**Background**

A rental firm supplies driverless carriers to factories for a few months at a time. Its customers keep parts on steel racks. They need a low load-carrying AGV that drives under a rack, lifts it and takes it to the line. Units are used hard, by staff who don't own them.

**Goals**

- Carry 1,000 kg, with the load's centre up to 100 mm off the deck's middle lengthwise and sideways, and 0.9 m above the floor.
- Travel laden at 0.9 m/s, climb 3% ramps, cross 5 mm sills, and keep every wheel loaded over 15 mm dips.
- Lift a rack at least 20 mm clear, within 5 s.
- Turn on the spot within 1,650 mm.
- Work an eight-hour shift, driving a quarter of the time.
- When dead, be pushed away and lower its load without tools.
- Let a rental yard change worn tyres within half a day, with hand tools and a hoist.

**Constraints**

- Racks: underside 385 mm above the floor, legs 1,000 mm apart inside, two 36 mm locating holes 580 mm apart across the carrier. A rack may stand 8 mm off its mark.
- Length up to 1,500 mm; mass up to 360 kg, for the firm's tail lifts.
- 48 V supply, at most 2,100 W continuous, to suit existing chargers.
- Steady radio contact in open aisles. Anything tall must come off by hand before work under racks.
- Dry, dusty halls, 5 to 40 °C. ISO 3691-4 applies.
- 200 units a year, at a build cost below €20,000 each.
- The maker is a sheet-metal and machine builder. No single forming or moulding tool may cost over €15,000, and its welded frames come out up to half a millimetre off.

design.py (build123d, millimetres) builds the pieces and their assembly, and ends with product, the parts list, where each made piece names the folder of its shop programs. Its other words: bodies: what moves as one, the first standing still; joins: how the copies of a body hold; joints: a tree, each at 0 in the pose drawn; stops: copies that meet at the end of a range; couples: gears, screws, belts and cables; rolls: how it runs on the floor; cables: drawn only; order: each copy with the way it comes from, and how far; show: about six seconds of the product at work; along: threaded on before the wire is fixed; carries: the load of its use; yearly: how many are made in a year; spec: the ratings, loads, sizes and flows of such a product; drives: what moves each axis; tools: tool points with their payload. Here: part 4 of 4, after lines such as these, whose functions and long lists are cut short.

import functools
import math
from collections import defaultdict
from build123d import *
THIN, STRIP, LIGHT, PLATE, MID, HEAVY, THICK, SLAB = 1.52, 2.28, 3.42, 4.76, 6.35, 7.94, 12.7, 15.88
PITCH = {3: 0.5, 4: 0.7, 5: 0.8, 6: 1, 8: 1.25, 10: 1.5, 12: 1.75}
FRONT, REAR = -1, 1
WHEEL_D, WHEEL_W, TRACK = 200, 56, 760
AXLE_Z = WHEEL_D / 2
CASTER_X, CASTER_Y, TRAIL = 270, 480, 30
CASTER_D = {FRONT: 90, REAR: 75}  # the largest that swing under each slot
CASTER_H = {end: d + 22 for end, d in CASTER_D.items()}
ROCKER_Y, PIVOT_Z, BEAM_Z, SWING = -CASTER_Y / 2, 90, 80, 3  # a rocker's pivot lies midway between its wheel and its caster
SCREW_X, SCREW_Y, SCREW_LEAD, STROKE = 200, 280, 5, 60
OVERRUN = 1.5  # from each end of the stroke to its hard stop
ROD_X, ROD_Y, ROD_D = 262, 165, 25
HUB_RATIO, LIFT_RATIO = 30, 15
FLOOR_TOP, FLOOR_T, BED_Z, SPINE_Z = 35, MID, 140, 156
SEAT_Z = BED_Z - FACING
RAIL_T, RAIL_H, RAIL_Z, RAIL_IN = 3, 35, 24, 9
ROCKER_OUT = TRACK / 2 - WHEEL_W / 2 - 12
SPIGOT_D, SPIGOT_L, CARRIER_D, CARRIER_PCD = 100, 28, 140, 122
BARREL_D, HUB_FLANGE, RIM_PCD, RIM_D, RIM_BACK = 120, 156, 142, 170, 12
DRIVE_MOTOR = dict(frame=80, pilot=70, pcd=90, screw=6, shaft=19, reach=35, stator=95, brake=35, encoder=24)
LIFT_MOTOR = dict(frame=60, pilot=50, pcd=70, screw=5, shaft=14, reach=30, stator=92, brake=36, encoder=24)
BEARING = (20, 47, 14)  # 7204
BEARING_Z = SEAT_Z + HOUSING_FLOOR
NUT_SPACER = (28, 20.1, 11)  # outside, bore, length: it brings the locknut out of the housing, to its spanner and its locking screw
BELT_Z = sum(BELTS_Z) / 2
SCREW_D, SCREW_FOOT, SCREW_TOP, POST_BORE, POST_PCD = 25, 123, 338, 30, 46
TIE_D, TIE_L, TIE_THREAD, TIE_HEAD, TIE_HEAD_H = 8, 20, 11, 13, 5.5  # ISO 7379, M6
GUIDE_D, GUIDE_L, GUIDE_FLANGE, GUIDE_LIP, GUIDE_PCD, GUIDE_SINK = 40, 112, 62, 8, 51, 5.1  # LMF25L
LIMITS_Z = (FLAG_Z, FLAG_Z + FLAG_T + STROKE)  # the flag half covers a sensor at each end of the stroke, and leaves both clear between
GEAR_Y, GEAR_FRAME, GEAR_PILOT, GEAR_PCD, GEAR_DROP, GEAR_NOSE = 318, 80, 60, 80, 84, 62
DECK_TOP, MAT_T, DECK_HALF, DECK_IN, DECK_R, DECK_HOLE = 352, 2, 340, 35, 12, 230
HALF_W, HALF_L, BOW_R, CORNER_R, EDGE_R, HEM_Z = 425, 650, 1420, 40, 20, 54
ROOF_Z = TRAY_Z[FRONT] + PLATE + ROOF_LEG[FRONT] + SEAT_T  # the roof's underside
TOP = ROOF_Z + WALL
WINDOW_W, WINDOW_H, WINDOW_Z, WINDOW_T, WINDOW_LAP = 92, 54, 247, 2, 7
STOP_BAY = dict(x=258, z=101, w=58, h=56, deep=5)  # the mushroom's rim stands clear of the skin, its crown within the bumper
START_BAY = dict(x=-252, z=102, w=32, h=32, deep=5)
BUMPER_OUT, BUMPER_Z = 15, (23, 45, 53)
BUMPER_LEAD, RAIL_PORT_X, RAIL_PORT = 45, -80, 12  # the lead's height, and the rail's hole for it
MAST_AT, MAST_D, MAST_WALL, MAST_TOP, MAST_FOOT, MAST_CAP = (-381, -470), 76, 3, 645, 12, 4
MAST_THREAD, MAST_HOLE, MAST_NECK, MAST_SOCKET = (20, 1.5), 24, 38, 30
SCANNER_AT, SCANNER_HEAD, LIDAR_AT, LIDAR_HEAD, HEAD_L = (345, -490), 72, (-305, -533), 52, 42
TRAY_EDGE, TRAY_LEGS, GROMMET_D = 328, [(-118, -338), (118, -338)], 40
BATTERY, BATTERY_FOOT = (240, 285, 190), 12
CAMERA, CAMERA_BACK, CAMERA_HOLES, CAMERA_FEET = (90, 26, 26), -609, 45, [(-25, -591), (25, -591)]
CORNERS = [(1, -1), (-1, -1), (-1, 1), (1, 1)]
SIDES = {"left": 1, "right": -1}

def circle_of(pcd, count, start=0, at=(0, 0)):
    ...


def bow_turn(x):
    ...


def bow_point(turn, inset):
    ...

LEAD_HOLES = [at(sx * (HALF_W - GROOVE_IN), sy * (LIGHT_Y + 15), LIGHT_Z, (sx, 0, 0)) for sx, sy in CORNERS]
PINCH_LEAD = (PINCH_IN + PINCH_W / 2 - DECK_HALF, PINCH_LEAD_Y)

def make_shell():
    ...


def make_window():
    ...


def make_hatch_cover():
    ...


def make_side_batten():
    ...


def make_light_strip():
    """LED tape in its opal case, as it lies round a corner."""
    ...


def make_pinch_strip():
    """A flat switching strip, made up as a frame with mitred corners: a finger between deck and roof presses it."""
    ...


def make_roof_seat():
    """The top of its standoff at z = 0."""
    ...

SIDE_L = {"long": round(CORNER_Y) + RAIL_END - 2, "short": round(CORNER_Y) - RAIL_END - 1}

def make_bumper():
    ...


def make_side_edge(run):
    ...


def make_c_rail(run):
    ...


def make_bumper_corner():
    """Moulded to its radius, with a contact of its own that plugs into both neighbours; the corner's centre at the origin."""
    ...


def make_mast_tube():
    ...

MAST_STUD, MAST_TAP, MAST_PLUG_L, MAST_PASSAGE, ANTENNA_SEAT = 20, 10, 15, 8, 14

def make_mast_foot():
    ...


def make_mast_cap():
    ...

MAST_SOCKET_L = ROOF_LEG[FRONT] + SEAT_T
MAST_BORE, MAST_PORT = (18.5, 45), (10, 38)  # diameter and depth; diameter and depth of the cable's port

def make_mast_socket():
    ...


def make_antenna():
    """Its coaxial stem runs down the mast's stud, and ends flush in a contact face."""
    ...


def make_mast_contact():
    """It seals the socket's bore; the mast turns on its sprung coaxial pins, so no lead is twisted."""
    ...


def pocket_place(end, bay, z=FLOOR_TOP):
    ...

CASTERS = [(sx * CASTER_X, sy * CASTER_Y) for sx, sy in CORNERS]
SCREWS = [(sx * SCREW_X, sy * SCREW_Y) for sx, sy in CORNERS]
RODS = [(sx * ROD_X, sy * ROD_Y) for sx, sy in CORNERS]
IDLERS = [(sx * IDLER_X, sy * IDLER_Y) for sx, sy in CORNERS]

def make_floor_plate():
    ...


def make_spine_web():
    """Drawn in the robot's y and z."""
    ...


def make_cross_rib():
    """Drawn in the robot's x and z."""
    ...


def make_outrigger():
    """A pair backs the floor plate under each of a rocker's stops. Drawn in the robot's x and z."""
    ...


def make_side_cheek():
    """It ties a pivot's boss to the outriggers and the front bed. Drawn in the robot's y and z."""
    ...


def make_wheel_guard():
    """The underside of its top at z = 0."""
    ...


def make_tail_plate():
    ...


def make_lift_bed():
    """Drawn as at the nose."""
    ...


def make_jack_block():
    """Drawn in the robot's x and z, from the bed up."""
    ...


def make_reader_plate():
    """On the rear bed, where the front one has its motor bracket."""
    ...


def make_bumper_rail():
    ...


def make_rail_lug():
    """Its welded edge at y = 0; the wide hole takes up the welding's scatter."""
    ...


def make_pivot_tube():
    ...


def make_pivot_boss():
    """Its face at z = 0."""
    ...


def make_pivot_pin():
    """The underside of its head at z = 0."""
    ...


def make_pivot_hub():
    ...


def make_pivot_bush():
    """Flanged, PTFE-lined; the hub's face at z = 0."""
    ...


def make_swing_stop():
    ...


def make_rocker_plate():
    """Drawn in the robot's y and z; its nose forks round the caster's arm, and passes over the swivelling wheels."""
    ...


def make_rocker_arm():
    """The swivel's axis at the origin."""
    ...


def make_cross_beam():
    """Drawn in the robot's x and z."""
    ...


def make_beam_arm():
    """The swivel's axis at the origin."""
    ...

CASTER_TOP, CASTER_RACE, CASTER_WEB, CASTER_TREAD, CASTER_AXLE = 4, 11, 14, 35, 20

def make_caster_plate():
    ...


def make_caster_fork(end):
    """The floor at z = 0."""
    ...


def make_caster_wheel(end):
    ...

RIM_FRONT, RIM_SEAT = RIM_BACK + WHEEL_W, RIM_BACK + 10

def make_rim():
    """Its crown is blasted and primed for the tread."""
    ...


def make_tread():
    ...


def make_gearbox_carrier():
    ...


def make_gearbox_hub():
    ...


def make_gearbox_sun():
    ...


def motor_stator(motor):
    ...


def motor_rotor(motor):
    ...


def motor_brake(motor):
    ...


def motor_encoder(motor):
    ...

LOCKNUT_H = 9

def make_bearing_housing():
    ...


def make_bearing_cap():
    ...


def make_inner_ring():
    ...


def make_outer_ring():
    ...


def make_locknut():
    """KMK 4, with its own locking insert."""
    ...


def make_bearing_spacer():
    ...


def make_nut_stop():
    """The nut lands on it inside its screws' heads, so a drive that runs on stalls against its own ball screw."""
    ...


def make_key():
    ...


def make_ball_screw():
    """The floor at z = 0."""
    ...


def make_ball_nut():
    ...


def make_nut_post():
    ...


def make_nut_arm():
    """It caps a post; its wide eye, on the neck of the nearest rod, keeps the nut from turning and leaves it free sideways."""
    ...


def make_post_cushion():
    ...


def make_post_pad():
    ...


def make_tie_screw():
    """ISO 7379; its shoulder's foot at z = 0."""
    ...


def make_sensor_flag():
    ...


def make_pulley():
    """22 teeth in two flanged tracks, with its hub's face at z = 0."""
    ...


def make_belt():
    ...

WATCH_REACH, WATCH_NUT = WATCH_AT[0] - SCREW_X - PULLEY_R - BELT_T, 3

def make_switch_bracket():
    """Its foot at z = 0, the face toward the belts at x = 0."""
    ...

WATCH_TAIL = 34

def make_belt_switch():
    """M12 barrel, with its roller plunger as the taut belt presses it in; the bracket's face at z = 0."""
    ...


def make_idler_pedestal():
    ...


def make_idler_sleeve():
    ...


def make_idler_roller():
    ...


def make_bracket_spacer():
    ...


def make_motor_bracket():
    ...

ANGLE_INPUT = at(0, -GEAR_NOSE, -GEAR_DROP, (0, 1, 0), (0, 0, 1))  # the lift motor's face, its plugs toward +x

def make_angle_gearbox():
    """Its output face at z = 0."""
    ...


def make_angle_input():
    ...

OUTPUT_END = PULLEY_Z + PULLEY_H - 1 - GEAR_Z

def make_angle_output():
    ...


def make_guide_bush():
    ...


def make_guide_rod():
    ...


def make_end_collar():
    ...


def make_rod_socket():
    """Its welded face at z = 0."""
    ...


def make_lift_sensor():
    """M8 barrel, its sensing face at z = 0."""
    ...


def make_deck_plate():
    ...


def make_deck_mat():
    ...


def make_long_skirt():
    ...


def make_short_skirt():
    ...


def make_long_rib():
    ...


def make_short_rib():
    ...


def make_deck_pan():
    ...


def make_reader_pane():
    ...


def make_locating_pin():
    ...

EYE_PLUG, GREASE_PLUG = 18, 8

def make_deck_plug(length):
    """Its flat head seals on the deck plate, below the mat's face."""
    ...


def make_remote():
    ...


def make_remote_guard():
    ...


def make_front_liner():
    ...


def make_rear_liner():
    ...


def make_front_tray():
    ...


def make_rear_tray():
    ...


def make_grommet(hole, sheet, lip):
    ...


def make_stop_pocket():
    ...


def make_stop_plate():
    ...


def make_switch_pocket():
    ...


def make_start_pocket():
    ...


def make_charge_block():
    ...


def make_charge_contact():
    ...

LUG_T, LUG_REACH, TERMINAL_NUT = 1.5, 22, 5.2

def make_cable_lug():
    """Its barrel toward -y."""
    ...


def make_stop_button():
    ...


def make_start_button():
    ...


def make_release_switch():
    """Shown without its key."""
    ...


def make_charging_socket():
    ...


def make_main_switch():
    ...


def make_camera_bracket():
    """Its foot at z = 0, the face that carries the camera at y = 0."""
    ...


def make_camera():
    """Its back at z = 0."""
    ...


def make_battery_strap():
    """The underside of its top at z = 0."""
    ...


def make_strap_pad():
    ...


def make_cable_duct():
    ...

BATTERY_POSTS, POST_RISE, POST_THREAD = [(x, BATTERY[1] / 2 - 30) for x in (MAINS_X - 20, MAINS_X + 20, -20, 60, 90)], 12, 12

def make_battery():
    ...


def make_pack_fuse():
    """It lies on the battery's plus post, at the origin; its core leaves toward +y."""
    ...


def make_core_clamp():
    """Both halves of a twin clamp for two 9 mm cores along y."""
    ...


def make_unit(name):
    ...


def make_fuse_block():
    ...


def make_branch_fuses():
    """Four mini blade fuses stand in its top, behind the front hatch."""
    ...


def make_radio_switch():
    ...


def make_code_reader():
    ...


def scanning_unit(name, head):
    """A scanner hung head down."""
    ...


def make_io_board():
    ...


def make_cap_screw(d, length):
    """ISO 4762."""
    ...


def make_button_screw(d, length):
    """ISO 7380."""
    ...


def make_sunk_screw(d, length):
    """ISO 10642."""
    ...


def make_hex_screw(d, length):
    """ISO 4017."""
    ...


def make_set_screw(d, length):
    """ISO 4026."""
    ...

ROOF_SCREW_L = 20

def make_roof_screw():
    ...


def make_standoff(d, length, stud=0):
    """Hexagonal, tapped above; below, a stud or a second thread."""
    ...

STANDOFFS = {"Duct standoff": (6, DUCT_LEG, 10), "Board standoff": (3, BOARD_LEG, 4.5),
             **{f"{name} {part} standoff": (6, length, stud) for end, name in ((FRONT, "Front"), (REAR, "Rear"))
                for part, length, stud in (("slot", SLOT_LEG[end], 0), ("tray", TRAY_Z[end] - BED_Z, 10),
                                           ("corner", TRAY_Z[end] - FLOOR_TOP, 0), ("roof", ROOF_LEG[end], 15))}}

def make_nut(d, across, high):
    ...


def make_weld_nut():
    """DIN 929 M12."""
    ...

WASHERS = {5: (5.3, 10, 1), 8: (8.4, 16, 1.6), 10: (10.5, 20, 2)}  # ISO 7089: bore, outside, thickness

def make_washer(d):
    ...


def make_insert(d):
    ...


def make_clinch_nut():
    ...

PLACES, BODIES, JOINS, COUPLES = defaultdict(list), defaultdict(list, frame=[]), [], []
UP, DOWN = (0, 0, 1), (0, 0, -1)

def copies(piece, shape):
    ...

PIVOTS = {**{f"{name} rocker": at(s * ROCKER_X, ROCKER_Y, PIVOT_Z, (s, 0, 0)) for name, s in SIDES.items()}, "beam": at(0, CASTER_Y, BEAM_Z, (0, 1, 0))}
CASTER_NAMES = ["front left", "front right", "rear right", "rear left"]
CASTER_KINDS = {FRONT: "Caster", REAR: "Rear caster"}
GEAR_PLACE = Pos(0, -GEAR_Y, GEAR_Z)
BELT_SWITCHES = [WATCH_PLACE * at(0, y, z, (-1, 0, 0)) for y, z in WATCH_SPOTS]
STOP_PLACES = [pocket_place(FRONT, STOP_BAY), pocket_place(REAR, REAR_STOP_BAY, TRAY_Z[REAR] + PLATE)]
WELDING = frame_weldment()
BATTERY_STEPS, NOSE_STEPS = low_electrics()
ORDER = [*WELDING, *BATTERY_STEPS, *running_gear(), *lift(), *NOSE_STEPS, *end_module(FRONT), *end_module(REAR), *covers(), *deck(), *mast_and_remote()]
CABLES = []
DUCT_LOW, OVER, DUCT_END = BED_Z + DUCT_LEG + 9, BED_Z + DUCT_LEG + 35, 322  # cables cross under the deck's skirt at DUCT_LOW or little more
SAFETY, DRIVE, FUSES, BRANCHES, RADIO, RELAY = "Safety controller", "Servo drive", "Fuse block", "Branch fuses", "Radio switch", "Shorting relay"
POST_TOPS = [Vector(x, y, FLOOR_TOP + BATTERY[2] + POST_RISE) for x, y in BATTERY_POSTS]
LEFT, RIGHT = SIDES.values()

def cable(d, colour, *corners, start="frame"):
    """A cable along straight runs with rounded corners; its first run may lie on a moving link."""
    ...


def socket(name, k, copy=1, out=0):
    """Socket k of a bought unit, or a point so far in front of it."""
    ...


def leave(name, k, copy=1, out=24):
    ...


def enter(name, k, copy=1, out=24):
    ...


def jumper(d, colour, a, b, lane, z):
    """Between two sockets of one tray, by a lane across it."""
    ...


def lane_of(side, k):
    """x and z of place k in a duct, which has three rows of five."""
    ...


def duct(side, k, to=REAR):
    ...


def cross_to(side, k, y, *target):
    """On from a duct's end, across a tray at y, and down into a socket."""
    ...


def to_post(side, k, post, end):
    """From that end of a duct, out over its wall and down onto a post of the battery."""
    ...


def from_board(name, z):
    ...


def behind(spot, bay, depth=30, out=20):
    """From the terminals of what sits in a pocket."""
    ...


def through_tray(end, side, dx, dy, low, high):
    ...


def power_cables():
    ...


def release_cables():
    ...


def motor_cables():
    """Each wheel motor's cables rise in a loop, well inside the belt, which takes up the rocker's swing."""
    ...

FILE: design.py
def safety_cables():
    cable(5, "yellow", *leave(SAFETY, 0), *duct(RIGHT, 4), *cross_to(RIGHT, 4, 392, "Scanner", 1, 2))
    cable(4, "yellow", *leave(SAFETY, 1), *duct(RIGHT, 2), *enter("Contactor", 1, 2))
    jumper(4, "yellow", ("Contactor", 1, 2), ("Contactor", 1, 1), 450, 186)
    cable(4, "yellow", *leave(SAFETY, 2), *duct(RIGHT, 1), *enter(DRIVE, 6, 2))
    for a, b in ((2, 3), (3, 1)):
        jumper(4, "yellow", (DRIVE, 6, a), (DRIVE, 6, b), 434, 214)
    cable(5, "yellow", *leave("Scanner", 0, out=20), (260, -416, DUCT_LOW), (-100, -416, DUCT_LOW), *enter(SAFETY, 11, out=22))
    z = socket(SAFETY, 14).Z
    cable(3, "yellow", (*PINCH_LEAD, TOP), (*PINCH_LEAD, z), (-250, -432, z), *enter(SAFETY, 14, out=16))
    cable(4, "yellow", *leave("Lidar", 1), (-250, -426, z), *enter(SAFETY, 15))
    for k, spot in enumerate(BELT_SWITCHES):
        tail, bend = [(spot * Pos(0, 0, -WATCH_TAIL - out)).position for out in (0, 14 + 6 * k)]
        x, z = lane_of(RIGHT, 8 + 5 * k)
        cable(3, "yellow", tail, bend, (bend.X, DUCT_END + 8, 230), (x, DUCT_END + 20, z), *duct(RIGHT, 8 + 5 * k, FRONT), *enter(SAFETY, 16 + k, out=40))
    start, bend = behind(STOP_PLACES[1], STOP_BAY, 30 - STRIP)
    cable(4, "yellow", start, bend, (-60, 420, DUCT_LOW), (lane_of(RIGHT, 5)[0], 345, lane_of(RIGHT, 5)[1]), *duct(RIGHT, 5, FRONT), *enter(SAFETY, 3))
    for (start, bend), k, dx in ((behind(STOP_PLACES[0], STOP_BAY, 30 - STRIP), 6, 8), (behind(pocket_place(FRONT, START_BAY), START_BAY), 4, -1)):
        low, high = through_tray(FRONT, RIGHT, dx, -6, start.Z + 20, 232)
        cable(4, "yellow", start, bend, (math.copysign(175, start.X), -548, low[2]), (low[0], -548, low[2]), low, high,
              (socket(SAFETY, k).X, high[1], high[2]), *enter(SAFETY, k))
    low, high = through_tray(FRONT, RIGHT, 0, 6, BUMPER_LEAD, 226)
    port = bow_point(bow_turn(RAIL_PORT_X), RAIL_IN)[1]
    cable(4, "yellow", (RAIL_PORT_X, port, BUMPER_LEAD), low, high, (socket(SAFETY, 5).X, high[1], high[2]), *enter(SAFETY, 5))
    low, high = through_tray(REAR, RIGHT, 0, -7, FLOOR_TOP + 3, lane_of(RIGHT, 6)[1])
    cable(4, "yellow", (-RAIL_PORT_X, -port, BUMPER_LEAD), (-RAIL_PORT_X, 590, BUMPER_LEAD), (60, 570, low[2]), (low[0], 525, low[2]), low, high,
          *duct(RIGHT, 6, FRONT), *enter(SAFETY, 7))
    jumper(4, "blue", (SAFETY, 13), ("Computer", 0), -434, 221)


def data_cables():
    cable(5, "violet", *leave("Computer", 2), *duct(RIGHT, 0), *enter(DRIVE, 5, 2))
    for a, b in ((2, 3), (3, 1)):
        jumper(4, "violet", (DRIVE, 5, a), (DRIVE, 5, b), 432, 222)
    cable(4, "violet", *leave(DRIVE, 5, 1), *to_post(LEFT, 6, POST_TOPS[4], REAR))
    cable(5, "blue", *leave("Computer", 1, out=34), (-230, -412, 208), *enter(RADIO, 3))
    cable(4, "blue", *leave("Lidar", 0), (-250, -450, 232), (-250, socket(RADIO, 7).Y, 225), socket(RADIO, 7))
    cable(4, "blue", *leave("Scanner", 1), (300, -409, DUCT_LOW + 5), (-200, -409, DUCT_LOW + 5), *enter(RADIO, 5, out=30))
    cable(4, "blue", *leave(RADIO, 4, out=30), *duct(RIGHT, 3), *cross_to(RIGHT, 3, 400, "Scanner", 0, 2))
    jumper(3, "grey", ("Inertial unit", 0), ("Computer", 4), -430, 204)
    cable(3, "black", *from_board("speaker", 228), (socket("Speaker", 0).X, -415, 228), *enter("Speaker", 0, out=14))
    cable(4, "grey", (CAMERA[0] / 2, CAMERA_BACK - 13, WINDOW_Z), (108, CAMERA_BACK - 13, WINDOW_Z), (108, -428, DUCT_LOW),
          (socket("Computer", 3).X, -428, DUCT_LOW), *enter("Computer", 3, out=20))
    up, down = socket("Code reader", 0, 2), socket("Code reader", 0, 1)
    cable(4, "blue", up, (0, 50, up.Z), (-100, 50, up.Z), (-100, -335, up.Z), *enter(RADIO, 1, out=40))
    x, z = lane_of(RIGHT, 7)
    cable(4, "blue", down, (0, 266, down.Z), (0, 266, z), (x, 266, z), duct(RIGHT, 7, FRONT)[1], *enter(RADIO, 0, out=30))
    port = ROOF_Z - MAST_PORT[1]
    cable(2.5, "black", (MAST_AT[0] + MAST_BORE[0] / 2, MAST_AT[1], port), (MAST_AT[0] + 40, MAST_AT[1], port), (-258, -440, 245),
          (-258, socket(RADIO, 2).Y, 235), *enter(RADIO, 2, out=12))
    for k, (hole, (sx, sy)) in enumerate(zip(LEAD_HOLES, CORNERS), 1):  # the rear strips' leads take the ducts, well away from the wheels
        p, (x, z) = hole.position, lane_of(sx, 9)
        low, high = from_board(f"light {k}", 232 + 4 * k)
        way = [(sx * 380, 322, 238), (sx * 250, 326, 238), (x, 345, z), *duct(sx, 9, FRONT)] if sy > 0 else [(sx * 370, -320, high[2])]
        cable(3, "white", p, (sx * 398, p.Y, p.Z), *way, high, low)


power_cables()
release_cables()
motor_cables()
safety_cables()
data_cables()


# ================================================================ the list of pieces
def made(name, material, finish, **more):
    return {name: {"folder": name.lower().replace(" ", "_"), "material": material, "finish": finish, **more}}


def bought(name, sold_as, grams, finish="steel", material="steel", **more):
    return {name: {"bought": sold_as, "grams": grams, "finish": finish, "material": material, **more}}


def threads(d, spots, z0, z1, male=False, pitch=None):
    return [{"male": male, "d": d, "pitch": pitch or PITCH[d], "from": [x, y, z0], "to": [x, y, z1]} for x, y in spots]


def standoff(name, d, length, stud):
    deep = min(2.5 * d, length - 1)
    return bought(name, f"hexagon standoff M{d} x {length}, {'male' if stud else 'female'}-female", round({3: 0.18, 6: 0.63}[d] * length, 1), "zinc steel",
                  threads=(threads(d, [(0, 0)], 0, -stud, True) if stud else threads(d, [(0, 0)], 0, deep)) + threads(d, [(0, 0)], length, length - deep))


def servo_parts(name, sold_as, grams):
    parts = zip(("motor", "rotor", "brake", "encoder"), grams, ("black paint", "steel", "dark grey paint", "black plastic"))
    return {key: value for part, mass, finish in parts for key, value in bought(f"{name} {part}", sold_as, mass, finish).items()}


S235, S355, DC01, C45 = "mild steel S235", "structural steel S355", "steel DC01", "steel C45"
AL5052, AL6061 = "aluminium 5052-H32", "aluminium 6061-T6"
RED, BLACK, FRAME_GREY, ROCKER_BLUE, ZINC, OXIDE = "#cf111b paint", "#1d1d1f paint", "#3a3d42 paint", "#4a5560 paint", "zinc steel", "blackened steel"
HUB_GEARBOX, ANGLE_GEARBOX = "planetary wheel-hub gearbox 30:1, 100 N m rated, 200 peak, 8 kN radial", "right-angle planetary gearbox 15:1, 80 frame, 40 N m"
CASTER = {end: f"twin-wheel swivel caster {CASTER_D[end]} x {CASTER_TREAD}, polyurethane, {kg} kg" for end, kg in ((FRONT, 600), (REAR, 500))}
BALL_SCREW = "ball screw SFU2505 x 215, ends machined, with wipers"
EDGE, C_RAIL = "rubber safety edge 30 high with contact strip, 8k2", "aluminium C-rail 30 x 9 for a safety edge"
ANGULAR, IDLER, HAND_REMOTE = "angular-contact ball bearing 7204 2RS", "flat belt idler 60 x 34 with ball bearings", "radio hand remote"
PANEL_THREAD = threads(22, [(0, 0)], 0, -14, True, 1)
STANDARD = {"Screw": "ISO4762", "Button screw": "ISO7380", "Sunk screw": "ISO10642", "Hex screw": "ISO4017", "Set screw": "ISO4026"}

PIECES = {
    **made("Shell", "ABS", RED), **made("Hatch cover", "ABS", RED), **made("Side batten", "ABS", "light grey plastic"), **made("Reader pane", "acrylic", "clear"),
    **made("Window", "acrylic", "#2c363d plastic"),
    **made("Mast tube", "PVC", "#e4e2ee plastic"),
    **made("Mast foot", AL6061, "#e4e2ee paint", threads=threads(MAST_THREAD[0], [(0, 0)], -3, -MAST_STUD, True, MAST_THREAD[1])),
    **made("Mast cap", "PVC", "#e4e2ee plastic"),
    **made("Mast socket", AL6061, "aluminium", threads=threads(MAST_THREAD[0], [(0, 0)], MAST_SOCKET_L, MAST_SOCKET_L - MAST_STUD, False, MAST_THREAD[1])),
    **{key: value for name in ("Floor plate", "Spine web", "Outrigger", "Side cheek", "Tail plate", "Lift bed", "Jack block", "Pivot tube", "Pivot boss")
       for key, value in made(name, S355, FRAME_GREY).items()},
    **made("Cross rib", S355, FRAME_GREY, threads=threads(8, [(ROD_X, z) for z in LIMITS_Z], 0, HEAVY, False, 1)), **made("Wheel guard", DC01, ZINC),
    **made("Bumper rail", S235, FRAME_GREY), **made("Rail lug", S235, FRAME_GREY),
    **{key: value for name in ("Rocker plate", "Rocker arm", "Cross beam", "Beam arm", "Pivot hub") for key, value in made(name, S355, ROCKER_BLUE).items()},
    **made("Pivot pin", "alloy steel 42CrMo4", "steel"), **made("Swing stop", C45, ZINC),
    **made("Rim", "cast iron", "#6d727a paint"), **made("Tread", "TPU", "#d9711f rubber"),  # polyurethane, 93 Shore A
    **made("Bearing housing", C45, OXIDE), **made("Bearing cap", S235, ZINC), **made("Bearing spacer", C45, OXIDE), **made("Nut stop", C45, OXIDE),
    **made("Switch bracket", S235, ZINC), **made("Roof seat", AL6061, "aluminium"),
    **made("Nut post", AL6061, "aluminium"), **made("Nut arm", S355, ZINC), **made("Post cushion", "rubber NBR", "black rubber"),
    **made("Idler pedestal", C45, ZINC), **made("Bracket spacer", C45, ZINC), **made("Motor bracket", S355, ZINC),
    **made("Guide rod", C45, "steel"), **made("End collar", C45, ZINC), **made("Sensor flag", S235, ZINC),
    **{key: value for name in ("Deck plate", "Long rib", "Short rib", "Long skirt", "Short skirt", "Rod socket", "Post pad")
       for key, value in made(name, S355, BLACK).items()},
    **made("Deck pan", S235, BLACK), **made("Deck mat", "rubber NBR", "#2e2e30 rubber"), **made("Locating pin", C45, OXIDE),
    **made("Front liner", DC01, RED), **made("Rear liner", DC01, RED), **made("Front tray", AL5052, RED), **made("Rear tray", AL5052, RED),
    **made("Stop pocket", "PA12", RED), **made("Stop plate", DC01, RED),
    **made("Switch pocket", "PA12", "black plastic"), **made("Start pocket", "PA12", "black plastic"),
    **made("Charge block", "PA12", "black plastic"), **made("Charge contact", "copper", "copper"),
    **made("Camera bracket", AL5052, "aluminium"), **made("Battery strap", DC01, ZINC), **made("Strap pad", "foam", "black foam"),
    **made("Reader plate", AL5052, "aluminium"), **made("Cable duct", AL5052, "aluminium"), **made("IO board", "FR4", "green plastic"),
    **bought("Light strip", "blue LED strip 24 V 4 W, 60 LEDs a metre, in an opal case", 30, "#a9c4ff plastic", "PVC"),
    **bought("Bumper", f"{EDGE}, 780 long", 260, "black rubber", "rubber EPDM"), **bought("Bow C-rail", f"{C_RAIL}, 780 long, rolled", 235, BLACK, "aluminium"),
    **{key: value for run, length in SIDE_L.items() for key, value in {
        **bought(f"{run.title()} edge", f"{EDGE}, {length} long", round(0.33 * length), "black rubber", "rubber EPDM"),
        **bought(f"{run.title()} C-rail", f"{C_RAIL}, {length} long", round(0.3 * length), BLACK, "aluminium")}.items()},
    **bought("Bumper corner", "moulded rubber corner for a safety edge, with its own contact and two plugs", 30, "black rubber", "rubber EPDM"),
    **bought("Pinch strip", "flat switching strip 14 x 4, 8k2, made up as a frame", 230, "#cf111b plastic", "PVC"),
    **bought("Antenna", "dual-band rod antenna 5 dBi, with a coaxial contact face", 35, "black plastic", "ABS"),
    **bought("Mast contact", "sealed coaxial spring contact, 50 ohm, with its lead", 30, "nickel", "brass"),
    **bought("Pivot bush", "flanged PTFE-lined bronze bush 30 x 34 x 26", 50, "bronze", "phosphor bronze"),
    **{key: value for end, fork, wheel in ((FRONT, 800, 680), (REAR, 720, 460)) for key, value in {
        **bought(f"{CASTER_KINDS[end]} plate", CASTER[end], 470, ZINC), **bought(f"{CASTER_KINDS[end]} fork", CASTER[end], fork, ZINC),
        **bought(f"{CASTER_KINDS[end]} wheel", CASTER[end], wheel, "#26262a plastic", "TPU")}.items()},
    **bought("Gearbox carrier", HUB_GEARBOX, 4300, OXIDE, threads=threads(8, circle_of(CARRIER_PCD, 8, 22.5), 0, 10)
             + threads(6, circle_of(DRIVE_MOTOR["pcd"], 4, 45), -SPIGOT_L, 14 - SPIGOT_L)),
    **bought("Gearbox hub", HUB_GEARBOX, 2800, BLACK, threads=threads(6, circle_of(RIM_PCD, 8), RIM_SEAT, RIM_BACK)), **bought("Gearbox sun", HUB_GEARBOX, 400),
    **servo_parts("Drive", "servo motor 48 V 750 W 3000 rpm 2.39 N m IP65, with 24 V 2 N m spring brake and two-output safety encoder (PL d)", (2000, 800, 650, 150)),
    **servo_parts("Lift", "servo motor 48 V 400 W 3000 rpm 1.27 N m, with 24 V spring brake and absolute encoder", (950, 350, 400, 100)),
    **bought("Angle gearbox", ANGLE_GEARBOX, 3000, "aluminium", threads=threads(6, circle_of(GEAR_PCD, 4, 45), 0, -14) + [
        {"male": False, "d": 5, "pitch": PITCH[5], "from": list((ANGLE_INPUT * Pos(x, y, 0)).position), "to": list((ANGLE_INPUT * Pos(x, y, 13)).position)}
        for x, y in circle_of(LIFT_MOTOR["pcd"], 4, 45)]),
    **bought("Angle input", ANGLE_GEARBOX, 95), **bought("Angle output", ANGLE_GEARBOX, 850, threads=threads(8, [(0, 0)], OUTPUT_END, OUTPUT_END - 16)),
    **bought("Ball screw", BALL_SCREW, 640, threads=threads(20, [(0, 0)], SCREW_FOOT, BEARING_Z - NUT_SPACER[2] + 3, True, 1)), **bought("Ball nut", BALL_SCREW, 380),
    **bought("Bearing inner ring", ANGULAR, 40), **bought("Bearing outer ring", ANGULAR, 70),
    **bought("Locknut", "self-locking bearing nut KMK 4, M20 x 1", 30, OXIDE, threads=threads(20, [(0, 0)], 0, LOCKNUT_H, False, 1)),
    **bought("Key", "parallel key DIN 6885 A 6 x 6 x 20", 5),
    **bought("Pulley", "twin toothed pulley 22-8M, two tracks for 12, bore 20 with keyway, hub turned to 31", 490),
    **bought("Belt", "toothed belt 2400-8MGT-12", 160, "black rubber", "rubber CR"),
    **bought("Belt switch", "roller plunger limit switch M12, 24 V, 1 NO", 35, "nickel", "brass", threads=threads(12, [(0, 0)], 12, -WATCH_TAIL, True, 1)),
    **bought("Switch nut", "thin nut M12 x 1", 3.5, "nickel", "brass", threads=threads(12, [(0, 0)], 0, WATCH_NUT, False, 1)),
    **bought("Tie screw", "shoulder screw ISO 7379 8 x 20, M6", 15, OXIDE, threads=threads(6, [(0, 0)], 0, -TIE_THREAD, True)),
    **bought("Idler sleeve", IDLER, 65), **bought("Idler roller", IDLER, 220, "aluminium"),
    **bought("Guide bush", "flanged linear plain bearing 25 x 40 x 112, steel with polymer liners, 8 kN static", 620),
    **bought("Lift sensor", "inductive sensor M8, 2 mm range, 24 V PNP", 20, "nickel", "brass", threads=threads(8, [(0, 0)], 0, -36, True, 1)),
    **bought("Sensor nut", "thin nut M8 x 1", 3, "nickel", "brass", threads=threads(8, [(0, 0)], 0, 4, False, 1)),
    **bought("Grommet", "rubber grommet 34 x 40", 5, "black rubber", "rubber EPDM"),
    **bought("Rib grommet", "rubber grommet 34 x 40 for 8 mm plate", 6, "black rubber", "rubber EPDM"),
    **bought("Core clamp", "twin cable clamp DIN 3015-3, 9 / 9", 25, "black plastic", "PA6"),
    **bought("Lead grommet", "rubber grommet 8 x 12", 1, "black rubber", "rubber EPDM"),
    **bought("Stop button", "emergency stop button 22 mm, mushroom 40, 2 NC, 24 V", 45, "#b5231f plastic", "PA6", threads=PANEL_THREAD),
    **bought("Start button", "push button 22 mm with green 24 V lamp, 1 NO", 35, "#8fc9a0 plastic", "PC", threads=PANEL_THREAD),
    **bought("Main switch", "rotary main switch 22 mm, 60 V 10 A, on the pack's enable line", 50, "black plastic", "PA6", threads=PANEL_THREAD),
    **bought("Release switch", "key switch 22 mm, 24 V, off - wheels - lift (sprung), 2 NO 2 NC", 60, "black plastic", "PA6", threads=PANEL_THREAD),
    **bought("Charging socket", "touch-proof charging socket 22 mm, 60 V 15 A, two poles and pilot, IP67", 30, "black plastic", "PA6", threads=PANEL_THREAD),
    **bought("Terminal screw", "brass countersunk screw M6 x 20", 5, "brass", "brass", threads=threads(6, [(0, 0)], -3.7, -20, True)),
    **bought("Terminal nut", "brass nut M6", 2.5, "brass", "brass", threads=threads(6, [(0, 0)], 0, TERMINAL_NUT)),
    **bought("Cable lug", "tinned copper cable lug 10 mm2, M6", 5, "nickel", "copper"),
    **bought("Roof screw", "wafer-head screw M6 x 20, head 20 x 2, painted", 8, RED, threads=threads(6, [(0, 0)], 0, -ROOF_SCREW_L, True)),
    **bought("Eye plug", "sealing screw plug M12 x 18, flat head", 3, "black plastic", "PA6", threads=threads(12, [(0, 0)], 0, -EYE_PLUG, True)),
    **bought("Grease plug", "sealing screw plug M12 x 8, flat head", 2, "black plastic", "PA6", threads=threads(12, [(0, 0)], 0, -GREASE_PLUG, True)),
    **bought("Panel nut", "panel nut M22 x 1", 4, "black plastic", "PA6", threads=threads(22, [(0, 0)], 0, 4, False, 1)),
    **bought("Battery", "LiFePO4 battery 48 V 40 Ah, 100 A peak, with protection (BMS), shunt, contactor, thermistor, CAN port and wake input", 20000, "#1f5fa8 paint",
             threads=threads(8, BATTERY_POSTS[:1], BATTERY[2] + POST_RISE, BATTERY[2] + POST_RISE - POST_THREAD - 3)),
    **bought("Pack fuse", "battery terminal fuse 58 V 100 A, in its insulated holder", 70, "#b5231f plastic", "PA6"),
    **bought("Camera", "3D depth camera 5 V 3 W", 75, "dark grey paint", "aluminium", threads=threads(4, [(k * CAMERA_HOLES / 2, 0) for k in (-1, 1)], 0, 8)),
    **bought("Computer", "navigation and motion computer 24 V 45 W, CANopen", 1500, "aluminium", "aluminium"),
    **bought("Safety controller", "dual-channel safety controller with speed monitor and Ethernet, 24 V 5 W, delayed outputs, PL d", 450, "yellow plastic", "PC"),
    **bought("Radio switch", "Wi-Fi client with Ethernet switch 24 V 6 W", 300, "#2b4f86 paint", "aluminium"),
    **bought("Inertial unit", "inertial sensor 5 V 0.5 W", 45, "orange paint", "aluminium"), **bought("Speaker", "speaker 8 ohm 5 W", 140, "black plastic", "ABS"),
    **bought("Servo drive", "servo drive 48 V 25 A, 60 A peak, CANopen, safe stop (SS1), safe torque off and 45 A brake chopper; phases open when dead",
             550, "dark grey paint", "aluminium"),
    **bought("Contactor", "DC contactor 48 V 100 A, 24 V coil, mirror contact", 300, "light grey plastic", "PA6"),
    **bought("Converter", "DC converter 48 V to 24 V 240 W", 420, "aluminium", "aluminium"),
    **bought("Fuse block", "covered fuse block 58 V with minus bar: 80 A main, 40, 40 and 20 A drives, 10 A converter, 40 and 15 A charging", 380, "black plastic", "PA6"),
    **bought("Branch fuses", "holder with minus bar for four mini blade fuses 32 V: 3, 5, 2 and 2 A", 110, "black plastic", "PA6"),
    **bought("Shorting relay", "dynamic brake relay 24 V: three NC contacts of 20 A on 1 ohm resistors, and a mirror contact", 140, "light grey plastic", "PA6"),
    **bought("Precharge unit", "precharge unit 48 V: 22 ohm 50 W resistor, relay and 0.5 s timer", 90, "light grey plastic", "PA6"),
    **bought("Release battery", "NiMH buffer battery 24 V 1.2 Ah with charger, fuse and brake-release relays", 600, "dark grey paint", "ABS"),
    **bought("Brake resistor", "brake resistor 1.5 ohm 100 W, 2.5 kJ a pulse, with thermal cut-out", 160, "gold", "aluminium"),
    **bought("Code reader", "matrix code reader 24 V 3 W", 160, "#2a7d4f paint", "aluminium"),
    **bought("Scanner", "safety laser scanner 275 degrees, 24 V 4 W, PL d", 670, "#111114 plastic", "PC"),
    **bought("Lidar", "compact safety lidar 270 degrees, 24 V 3 W, two safety outputs", 200, "#111114 plastic", "PC"),
    **bought("Remote", HAND_REMOTE, 220, "black plastic", "ABS", prop=True), **bought("Remote guard", HAND_REMOTE, 15, "#e0a020 plastic", "ABS", prop=True),
    **{key: value for name, sizes in STANDOFFS.items() for key, value in standoff(name, *sizes).items()},
    **bought("Weld nut", "hexagon weld nut DIN 929 M12", 14, BLACK, threads=threads(12, [(0, 0)], 10, -1.25)),
    **{f"Washer M{d}": {"bought": f"ISO7089 M{d}"} for d in WASHERS},
    "Nut M5": {"bought": "ISO4032 M5"}, "Clinch nut": {"bought": "CLINCH M4"}, "Insert": {"bought": "INSERT M4x8"},
    "Thin nut M8": {"bought": "ISO4035 M8"}, "Hatch insert": {"bought": "INSERT M3x4"},
    **{name: {"bought": f"{STANDARD[kind]} {size}"} for name in PLACES for kind, _, size in [name.rpartition(" ")] if kind in STANDARD}}


def hinge(name, on_body, point, axis, **more):
    return {"name": name, "type": "hinge", "on": on_body, "moves": name, "at": list(point), "axis": list(axis), **more}


JOINTS = [
    *[hinge(name, "frame", spot.position, (0, 1, 0) if name == "beam" else (1, 0, 0), range=[-SWING, SWING], holds_by="load") for name, spot in PIVOTS.items()],
    *[hinge(f"{name} {part}", f"{name} rocker", (s * x, 0, AXLE_Z), (1, 0, 0)) for name, s in SIDES.items()
      for part, x in (("wheel", TRACK / 2), ("rotor", ROCKER_OUT - SPIGOT_L))],
    *[joint for name, (x, y), (_, end), body in zip(CASTER_NAMES, CASTERS, CORNERS, ("left rocker", "right rocker", "beam", "beam"))
      for joint in (hinge(f"{name} swivel", body, (x, y, CASTER_H[end] - CASTER_RACE), UP),
                    hinge(f"{name} caster", f"{name} swivel", (x, y + TRAIL, CASTER_D[end] / 2), (1, 0, 0)))],
    # The stroke is 0 to 60; a hard stop lies just beyond each end
    {"name": "lift", "type": "slide", "on": "frame", "moves": "deck", "at": [*RODS[0], SEAT_Z + GUIDE_L / 2], "axis": list(UP), "range": [-OVERRUN, STROKE + OVERRUN]},
    *[hinge(f"screw {k + 1}", "frame", (*spot, BEARING_Z + BEARING[2]), UP) for k, spot in enumerate(SCREWS)],
    *[hinge(f"idler {k + 1}", "frame", (*spot, BELT_Z), UP) for k, spot in enumerate(IDLERS)],
    hinge("lift pulley", "frame", GEAR_PLACE.position, UP), hinge("lift rotor", "frame", (GEAR_PLACE * ANGLE_INPUT).position, (0, 1, 0))]

# Ratings from the motors (2.39 and 1.27 N m, 3000 rpm) and 0.9 for each stage; the gearboxes bear twice that at peak
WHEEL_TORQUE = 2.39 * HUB_RATIO * 0.9
LIFT_FORCE = 1.27 * LIFT_RATIO * 0.9 ** 3 * 2 * math.pi / (SCREW_LEAD / 1000)
PAYLOAD = 1000

if __name__ == "__main__":
    assembly = Compound(children=[
        *copies("Floor plate", make_floor_plate()),  # Floor plate
        *copies("Spine web", make_spine_web()),  # Spine web
        *copies("Cross rib", make_cross_rib()),  # Cross rib
        *copies("Outrigger", make_outrigger()),  # Outrigger
        *copies("Side cheek", make_side_cheek()),  # Side cheek
        *copies("Tail plate", make_tail_plate()),  # Tail plate
        *copies("Pivot tube", make_pivot_tube()),  # Pivot tube
        *copies("Pivot boss", make_pivot_boss()),  # Pivot boss
        *copies("Lift bed", make_lift_bed()),  # Lift bed
        *copies("Jack block", make_jack_block()),  # Jack block
        *copies("Reader plate", make_reader_plate()),  # Reader plate
        *copies("Strap pad", make_strap_pad()),  # Strap pad
        *copies("Battery strap", make_battery_strap()),  # Battery strap
        *copies("Clinch nut", make_clinch_nut()),  # Clinch nut
        *copies("Code reader", make_code_reader()),  # Code reader
        *copies("Battery", make_battery()),  # Battery
        *copies("Pack fuse", make_pack_fuse()),  # Pack fuse
        *copies("Rib grommet", make_grommet(GROMMET_D, HEAVY, 3)),  # Rib grommet
        *copies("Core clamp", make_core_clamp()),  # Core clamp
        *copies("Duct standoff", make_standoff(*STANDOFFS["Duct standoff"])),  # Duct standoff
        *copies("Cable duct", make_cable_duct()),  # Cable duct
        *copies("Stop button", make_stop_button()),  # Stop button
        *copies("Panel nut", make_nut(22, 25, 4)),  # Panel nut
        *copies("Stop pocket", make_stop_pocket()),  # Stop pocket
        *copies("Stop plate", make_stop_plate()),  # Stop plate
        *copies("Insert", make_insert(4)),  # Insert
        *copies("Main switch", make_main_switch()),  # Main switch
        *copies("Switch pocket", make_switch_pocket()),  # Switch pocket
        *copies("Start button", make_start_button()),  # Start button
        *copies("Start pocket", make_start_pocket()),  # Start pocket
        *copies("Release switch", make_release_switch()),  # Release switch
        *copies("Charging socket", make_charging_socket()),  # Charging socket
        *copies("Charge contact", make_charge_contact()),  # Charge contact
        *copies("Terminal screw", make_sunk_screw(6, 20)),  # Terminal screw
        *copies("Terminal nut", make_nut(6, 10, TERMINAL_NUT)),  # Terminal nut
        *copies("Cable lug", make_cable_lug()),  # Cable lug
        *copies("Washer M5", make_washer(5)),  # Washer M5
        *copies("Nut M5", make_nut(5, 8, 4.7)),  # Nut M5
        *copies("Charge block", make_charge_block()),  # Charge block
        *copies("Swing stop", make_swing_stop()),  # Swing stop
        *copies("Rocker plate", make_rocker_plate()),  # Rocker plate
        *copies("Pivot hub", make_pivot_hub()),  # Pivot hub
        *copies("Rocker arm", make_rocker_arm()),  # Rocker arm
        *copies("Gearbox carrier", make_gearbox_carrier()),  # Gearbox carrier
        *copies("Gearbox hub", make_gearbox_hub()),  # Gearbox hub
        *copies("Gearbox sun", make_gearbox_sun()),  # Gearbox sun
        *copies("Pivot bush", make_pivot_bush()),  # Pivot bush
        *copies("Caster plate", make_caster_plate()),  # Caster plate
        *copies("Caster fork", make_caster_fork(FRONT)),  # Caster fork
        *copies("Caster wheel", make_caster_wheel(FRONT)),  # Caster wheel
        *copies("Rear caster plate", make_caster_plate()),  # Rear caster plate
        *copies("Rear caster fork", make_caster_fork(REAR)),  # Rear caster fork
        *copies("Rear caster wheel", make_caster_wheel(REAR)),  # Rear caster wheel
        *copies("Drive motor", motor_stator(DRIVE_MOTOR)),  # Drive motor
        *copies("Drive rotor", motor_rotor(DRIVE_MOTOR)),  # Drive rotor
        *copies("Drive brake", motor_brake(DRIVE_MOTOR)),  # Drive brake
        *copies("Drive encoder", motor_encoder(DRIVE_MOTOR)),  # Drive encoder
        *copies("Cross beam", make_cross_beam()),  # Cross beam
        *copies("Beam arm", make_beam_arm()),  # Beam arm

        *copies("Pivot pin", make_pivot_pin()),  # Pivot pin
        *copies("Rim", make_rim()),  # Rim
        *copies("Tread", make_tread()),  # Tread
        *copies("Wheel guard", make_wheel_guard()),  # Wheel guard
        *copies("Bumper rail", make_bumper_rail()),  # Bumper rail
        *copies("Rail lug", make_rail_lug()),  # Rail lug
        *copies("Lead grommet", make_grommet(RAIL_PORT, RAIL_T, 2)),  # Lead grommet
        *copies("Bumper", make_bumper()),  # Bumper
        *copies("Long edge", make_side_edge("long")),  # Long edge
        *copies("Short edge", make_side_edge("short")),  # Short edge
        *copies("Bumper corner", make_bumper_corner()),  # Bumper corner
        *copies("Bow C-rail", make_c_rail("bow")),  # Bow C-rail
        *copies("Long C-rail", make_c_rail("long")),  # Long C-rail
        *copies("Short C-rail", make_c_rail("short")),  # Short C-rail
        *copies("Lift sensor", make_lift_sensor()),  # Lift sensor
        *copies("Sensor nut", make_nut(8, 13, 4)),  # Sensor nut
        *copies("Guide bush", make_guide_bush()),  # Guide bush
        *copies("Ball screw", make_ball_screw()),  # Ball screw
        *copies("Ball nut", make_ball_nut()),  # Ball nut
        *copies("Bearing housing", make_bearing_housing()),  # Bearing housing
        *copies("Bearing outer ring", make_outer_ring()),  # Bearing outer ring
        *copies("Bearing inner ring", make_inner_ring()),  # Bearing inner ring
        *copies("Nut post", make_nut_post()),  # Nut post
        *copies("Nut stop", make_nut_stop()),  # Nut stop
        *copies("Key", make_key()),  # Key
        *copies("Pulley", make_pulley()),  # Pulley
        *copies("Bearing cap", make_bearing_cap()),  # Bearing cap
        *copies("Bearing spacer", make_bearing_spacer()),  # Bearing spacer
        *copies("Locknut", make_locknut()),  # Locknut
        *copies("Angle output", make_angle_output()),  # Angle output
        *copies("Angle input", make_angle_input()),  # Angle input
        *copies("Bracket spacer", make_bracket_spacer()),  # Bracket spacer
        *copies("Angle gearbox", make_angle_gearbox()),  # Angle gearbox
        *copies("Lift motor", motor_stator(LIFT_MOTOR)),  # Lift motor
        *copies("Lift rotor", motor_rotor(LIFT_MOTOR)),  # Lift rotor
        *copies("Lift brake", motor_brake(LIFT_MOTOR)),  # Lift brake
        *copies("Lift encoder", motor_encoder(LIFT_MOTOR)),  # Lift encoder
        *copies("Motor bracket", make_motor_bracket()),  # Motor bracket
        *copies("End collar", make_end_collar()),  # End collar
        *copies("Washer M8", make_washer(8)),  # Washer M8
        *copies("Thin nut M8", make_nut(8, 13, 4)),  # Thin nut M8
        *copies("Idler pedestal", make_idler_pedestal()),  # Idler pedestal
        *copies("Idler roller", make_idler_roller()),  # Idler roller
        *copies("Idler sleeve", make_idler_sleeve()),  # Idler sleeve
        *copies("Washer M10", make_washer(10)),  # Washer M10
        *copies("Belt", make_belt()),  # Belt
        *copies("Switch bracket", make_switch_bracket()),  # Switch bracket
        *copies("Belt switch", make_belt_switch()),  # Belt switch
        *copies("Switch nut", make_nut(12, 17, WATCH_NUT)),  # Switch nut
        *copies("Guide rod", make_guide_rod()),  # Guide rod
        *copies("Sensor flag", make_sensor_flag()),  # Sensor flag
        *copies("Nut arm", make_nut_arm()),  # Nut arm
        *copies("Post cushion", make_post_cushion()),  # Post cushion
        *copies("Front liner", make_front_liner()),  # Front liner
        *copies("Front tray", make_front_tray()),  # Front tray
        *copies("Grommet", make_grommet(GROMMET_D, PLATE, 3)),  # Grommet
        *copies("Computer", make_unit("Computer")),  # Computer
        *copies("Safety controller", make_unit("Safety controller")),  # Safety controller
        *copies("Radio switch", make_radio_switch()),  # Radio switch
        *copies("Speaker", make_unit("Speaker")),  # Speaker
        *copies("Inertial unit", make_unit("Inertial unit")),  # Inertial unit
        *copies("Scanner", scanning_unit("Scanner", SCANNER_HEAD)),  # Scanner
        *copies("Lidar", scanning_unit("Lidar", LIDAR_HEAD)),  # Lidar
        *copies("Branch fuses", make_branch_fuses()),  # Branch fuses
        *copies("Camera bracket", make_camera_bracket()),  # Camera bracket
        *copies("Camera", make_camera()),  # Camera
        *copies("Board standoff", make_standoff(*STANDOFFS["Board standoff"])),  # Board standoff
        *copies("IO board", make_io_board()),  # IO board
        *copies("Mast socket", make_mast_socket()),  # Mast socket
        *copies("Mast contact", make_mast_contact()),  # Mast contact
        *copies("Front roof standoff", make_standoff(*STANDOFFS["Front roof standoff"])),  # Front roof standoff
        *copies("Front slot standoff", make_standoff(*STANDOFFS["Front slot standoff"])),  # Front slot standoff
        *copies("Front corner standoff", make_standoff(*STANDOFFS["Front corner standoff"])),  # Front corner standoff
        *copies("Front tray standoff", make_standoff(*STANDOFFS["Front tray standoff"])),  # Front tray standoff
        *copies("Rear liner", make_rear_liner()),  # Rear liner
        *copies("Rear tray", make_rear_tray()),  # Rear tray
        *copies("Servo drive", make_unit("Servo drive")),  # Servo drive
        *copies("Fuse block", make_fuse_block()),  # Fuse block
        *copies("Contactor", make_unit("Contactor")),  # Contactor
        *copies("Precharge unit", make_unit("Precharge unit")),  # Precharge unit
        *copies("Release battery", make_unit("Release battery")),  # Release battery
        *copies("Converter", make_unit("Converter")),  # Converter
        *copies("Brake resistor", make_unit("Brake resistor")),  # Brake resistor
        *copies("Shorting relay", make_unit("Shorting relay")),  # Shorting relay
        *copies("Rear roof standoff", make_standoff(*STANDOFFS["Rear roof standoff"])),  # Rear roof standoff
        *copies("Rear slot standoff", make_standoff(*STANDOFFS["Rear slot standoff"])),  # Rear slot standoff
        *copies("Rear corner standoff", make_standoff(*STANDOFFS["Rear corner standoff"])),  # Rear corner standoff
        *copies("Rear tray standoff", make_standoff(*STANDOFFS["Rear tray standoff"])),  # Rear tray standoff
        *copies("Shell", make_shell()),  # Shell
        *copies("Window", make_window()),  # Window
        *copies("Light strip", make_light_strip()),  # Light strip
        *copies("Side batten", make_side_batten()),  # Side batten
        *copies("Hatch insert", make_insert(3)),  # Hatch insert
        *copies("Hatch cover", make_hatch_cover()),  # Hatch cover
        *copies("Roof screw", make_roof_screw()),  # Roof screw
        *copies("Roof seat", make_roof_seat()),  # Roof seat
        *copies("Pinch strip", make_pinch_strip()),  # Pinch strip
        *copies("Deck plate", make_deck_plate()),  # Deck plate
        *copies("Long rib", make_long_rib()),  # Long rib
        *copies("Short rib", make_short_rib()),  # Short rib
        *copies("Long skirt", make_long_skirt()),  # Long skirt
        *copies("Short skirt", make_short_skirt()),  # Short skirt
        *copies("Rod socket", make_rod_socket()),  # Rod socket
        *copies("Post pad", make_post_pad()),  # Post pad
        *copies("Deck pan", make_deck_pan()),  # Deck pan
        *copies("Weld nut", make_weld_nut()),  # Weld nut
        *copies("Eye plug", make_deck_plug(EYE_PLUG)),  # Eye plug
        *copies("Grease plug", make_deck_plug(GREASE_PLUG)),  # Grease plug
        *copies("Tie screw", make_tie_screw()),  # Tie screw
        *copies("Reader pane", make_reader_pane()),  # Reader pane
        *copies("Deck mat", make_deck_mat()),  # Deck mat
        *copies("Locating pin", make_locating_pin()),  # Locating pin
        *copies("Mast foot", make_mast_foot()),  # Mast foot
        *copies("Antenna", make_antenna()),  # Antenna
        *copies("Mast tube", make_mast_tube()),  # Mast tube
        *copies("Mast cap", make_mast_cap()),  # Mast cap
        *copies("Remote", make_remote()),  # Remote
        *copies("Remote guard", make_remote_guard()),  # Remote guard
        *copies("Button screw M3x6", make_button_screw(3, 6)),  # Button screw M3x6
        *copies("Button screw M4x6", make_button_screw(4, 6)),  # Button screw M4x6
        *copies("Button screw M4x10", make_button_screw(4, 10)),  # Button screw M4x10
        *copies("Button screw M6x10", make_button_screw(6, 10)),  # Button screw M6x10
        *copies("Button screw M6x12", make_button_screw(6, 12)),  # Button screw M6x12
        *copies("Button screw M6x20", make_button_screw(6, 20)),  # Button screw M6x20
        *copies("Button screw M6x50", make_button_screw(6, 50)),  # Button screw M6x50
        *copies("Button screw M10x25", make_button_screw(10, 25)),  # Button screw M10x25
        *copies("Hex screw M8x35", make_hex_screw(8, 35)),  # Hex screw M8x35
        *copies("Set screw M4x6", make_set_screw(4, 6)),  # Set screw M4x6
        *copies("Screw M10x90", make_cap_screw(10, 90)),  # Screw M10x90
        *copies("Screw M12x120", make_cap_screw(12, 120)),  # Screw M12x120
        *copies("Screw M3x6", make_cap_screw(3, 6)),  # Screw M3x6
        *copies("Screw M4x8", make_cap_screw(4, 8)),  # Screw M4x8
        *copies("Screw M4x10", make_cap_screw(4, 10)),  # Screw M4x10
        *copies("Screw M5x10", make_cap_screw(5, 10)),  # Screw M5x10
        *copies("Screw M5x12", make_cap_screw(5, 12)),  # Screw M5x12
        *copies("Screw M5x20", make_cap_screw(5, 20)),  # Screw M5x20
        *copies("Screw M6x10", make_cap_screw(6, 10)),  # Screw M6x10
        *copies("Screw M6x12", make_cap_screw(6, 12)),  # Screw M6x12
        *copies("Screw M6x20", make_cap_screw(6, 20)),  # Screw M6x20
        *copies("Screw M6x35", make_cap_screw(6, 35)),  # Screw M6x35
        *copies("Screw M6x45", make_cap_screw(6, 45)),  # Screw M6x45
        *copies("Screw M8x16", make_cap_screw(8, 16)),  # Screw M8x16
        *copies("Screw M8x20", make_cap_screw(8, 20)),  # Screw M8x20
        *copies("Screw M8x25", make_cap_screw(8, 25)),  # Screw M8x25
        *copies("Screw M8x30", make_cap_screw(8, 30)),  # Screw M8x30
        *copies("Screw M8x45", make_cap_screw(8, 45)),  # Screw M8x45
        *copies("Sunk screw M4x12", make_sunk_screw(4, 12)),  # Sunk screw M4x12
        *copies("Sunk screw M5x12", make_sunk_screw(5, 12)),  # Sunk screw M5x12
        *copies("Sunk screw M5x16", make_sunk_screw(5, 16)),  # Sunk screw M5x16
        *copies("Sunk screw M6x16", make_sunk_screw(6, 16)),  # Sunk screw M6x16
    ])

product = {
    "name": "Low under-ride load carrier (lifting AGV)",
    "yearly": 200,
    "pieces": PIECES,
    "bodies": dict(BODIES),
    "joins": JOINS,
    "joints": JOINTS,
    "couples": COUPLES,
    "stops": [{"joint": name, "at": way * SWING, "between": [plate, f"Swing stop-{stop}"]}
              for name, plate, pair in (("left rocker", "Rocker plate-1", (1, 2)), ("right rocker", "Rocker plate-2", (3, 4)), ("beam", "Cross beam-1", (6, 5)))
              for way, stop in zip((1, -1), pair)] + [
        {"joint": "lift", "at": end, "between": pair} for k in range(4)
        for end, pair in ((STROKE + OVERRUN, [f"End collar-{k + 2}", f"Lift bed-{k // 2 + 1}"]), (-OVERRUN, [f"Ball nut-{k + 1}", f"Nut stop-{k + 1}"]))],
    "drives": [*[{"joint": f"{name} wheel", "by": [f"Drive motor-{k}", f"Drive rotor-{k}"], "rated": int(WHEEL_TORQUE), "peak": int(2 * WHEEL_TORQUE),
                  "speed": 3000 * 6 / HUB_RATIO, "brake": True} for k, name in enumerate(SIDES, 1)],
               {"joint": "lift", "by": ["Lift motor-1", "Lift rotor-1"], "rated": round(LIFT_FORCE - 500, -3), "peak": round(2 * LIFT_FORCE, -3),
                "speed": round(3000 / 60 / LIFT_RATIO * SCREW_LEAD, 1), "brake": True}],
    # The mast is unscrewed for work under racks; the radio switch has its own antennas
    "tools": [{"on": "Deck plate-1", "at": [0, 0, DECK_TOP], "payload_kg": PAYLOAD}],
    "carries": [{"on": ["Deck mat-1"], "newtons": round(9.81 * PAYLOAD)}],
    "rolls": {"along": [0, -1, 0], "wheels": [["left wheel", "Tread-1"], ["right wheel", "Tread-2"],
                                              *[[f"{name} caster", BODIES[f"{name} caster"][0]] for name in CASTER_NAMES]]},
    "cables": CABLES,
    "order": ORDER,
    "show": [{"light": True, "seconds": 0.2}, {"move": {"roll": 600}, "seconds": 1.5}, {"move": {"lift": STROKE}, "seconds": 1.5},
             {"move": {"roll": 450, **{f"{name} swivel": 180 for name in CASTER_NAMES}}, "seconds": 0.8}, {"move": {"roll": 0}, "seconds": 1},
             {"move": {"lift": 0}, "seconds": 1.3}],
    "spec": {"size": [2 * (HALF_W + BUMPER_OUT), 2 * (HALF_L + BUMPER_OUT), MAST_TOP], "grams": 300000, "volts": 48, "watts": 2100, "run_hours": 8},
}
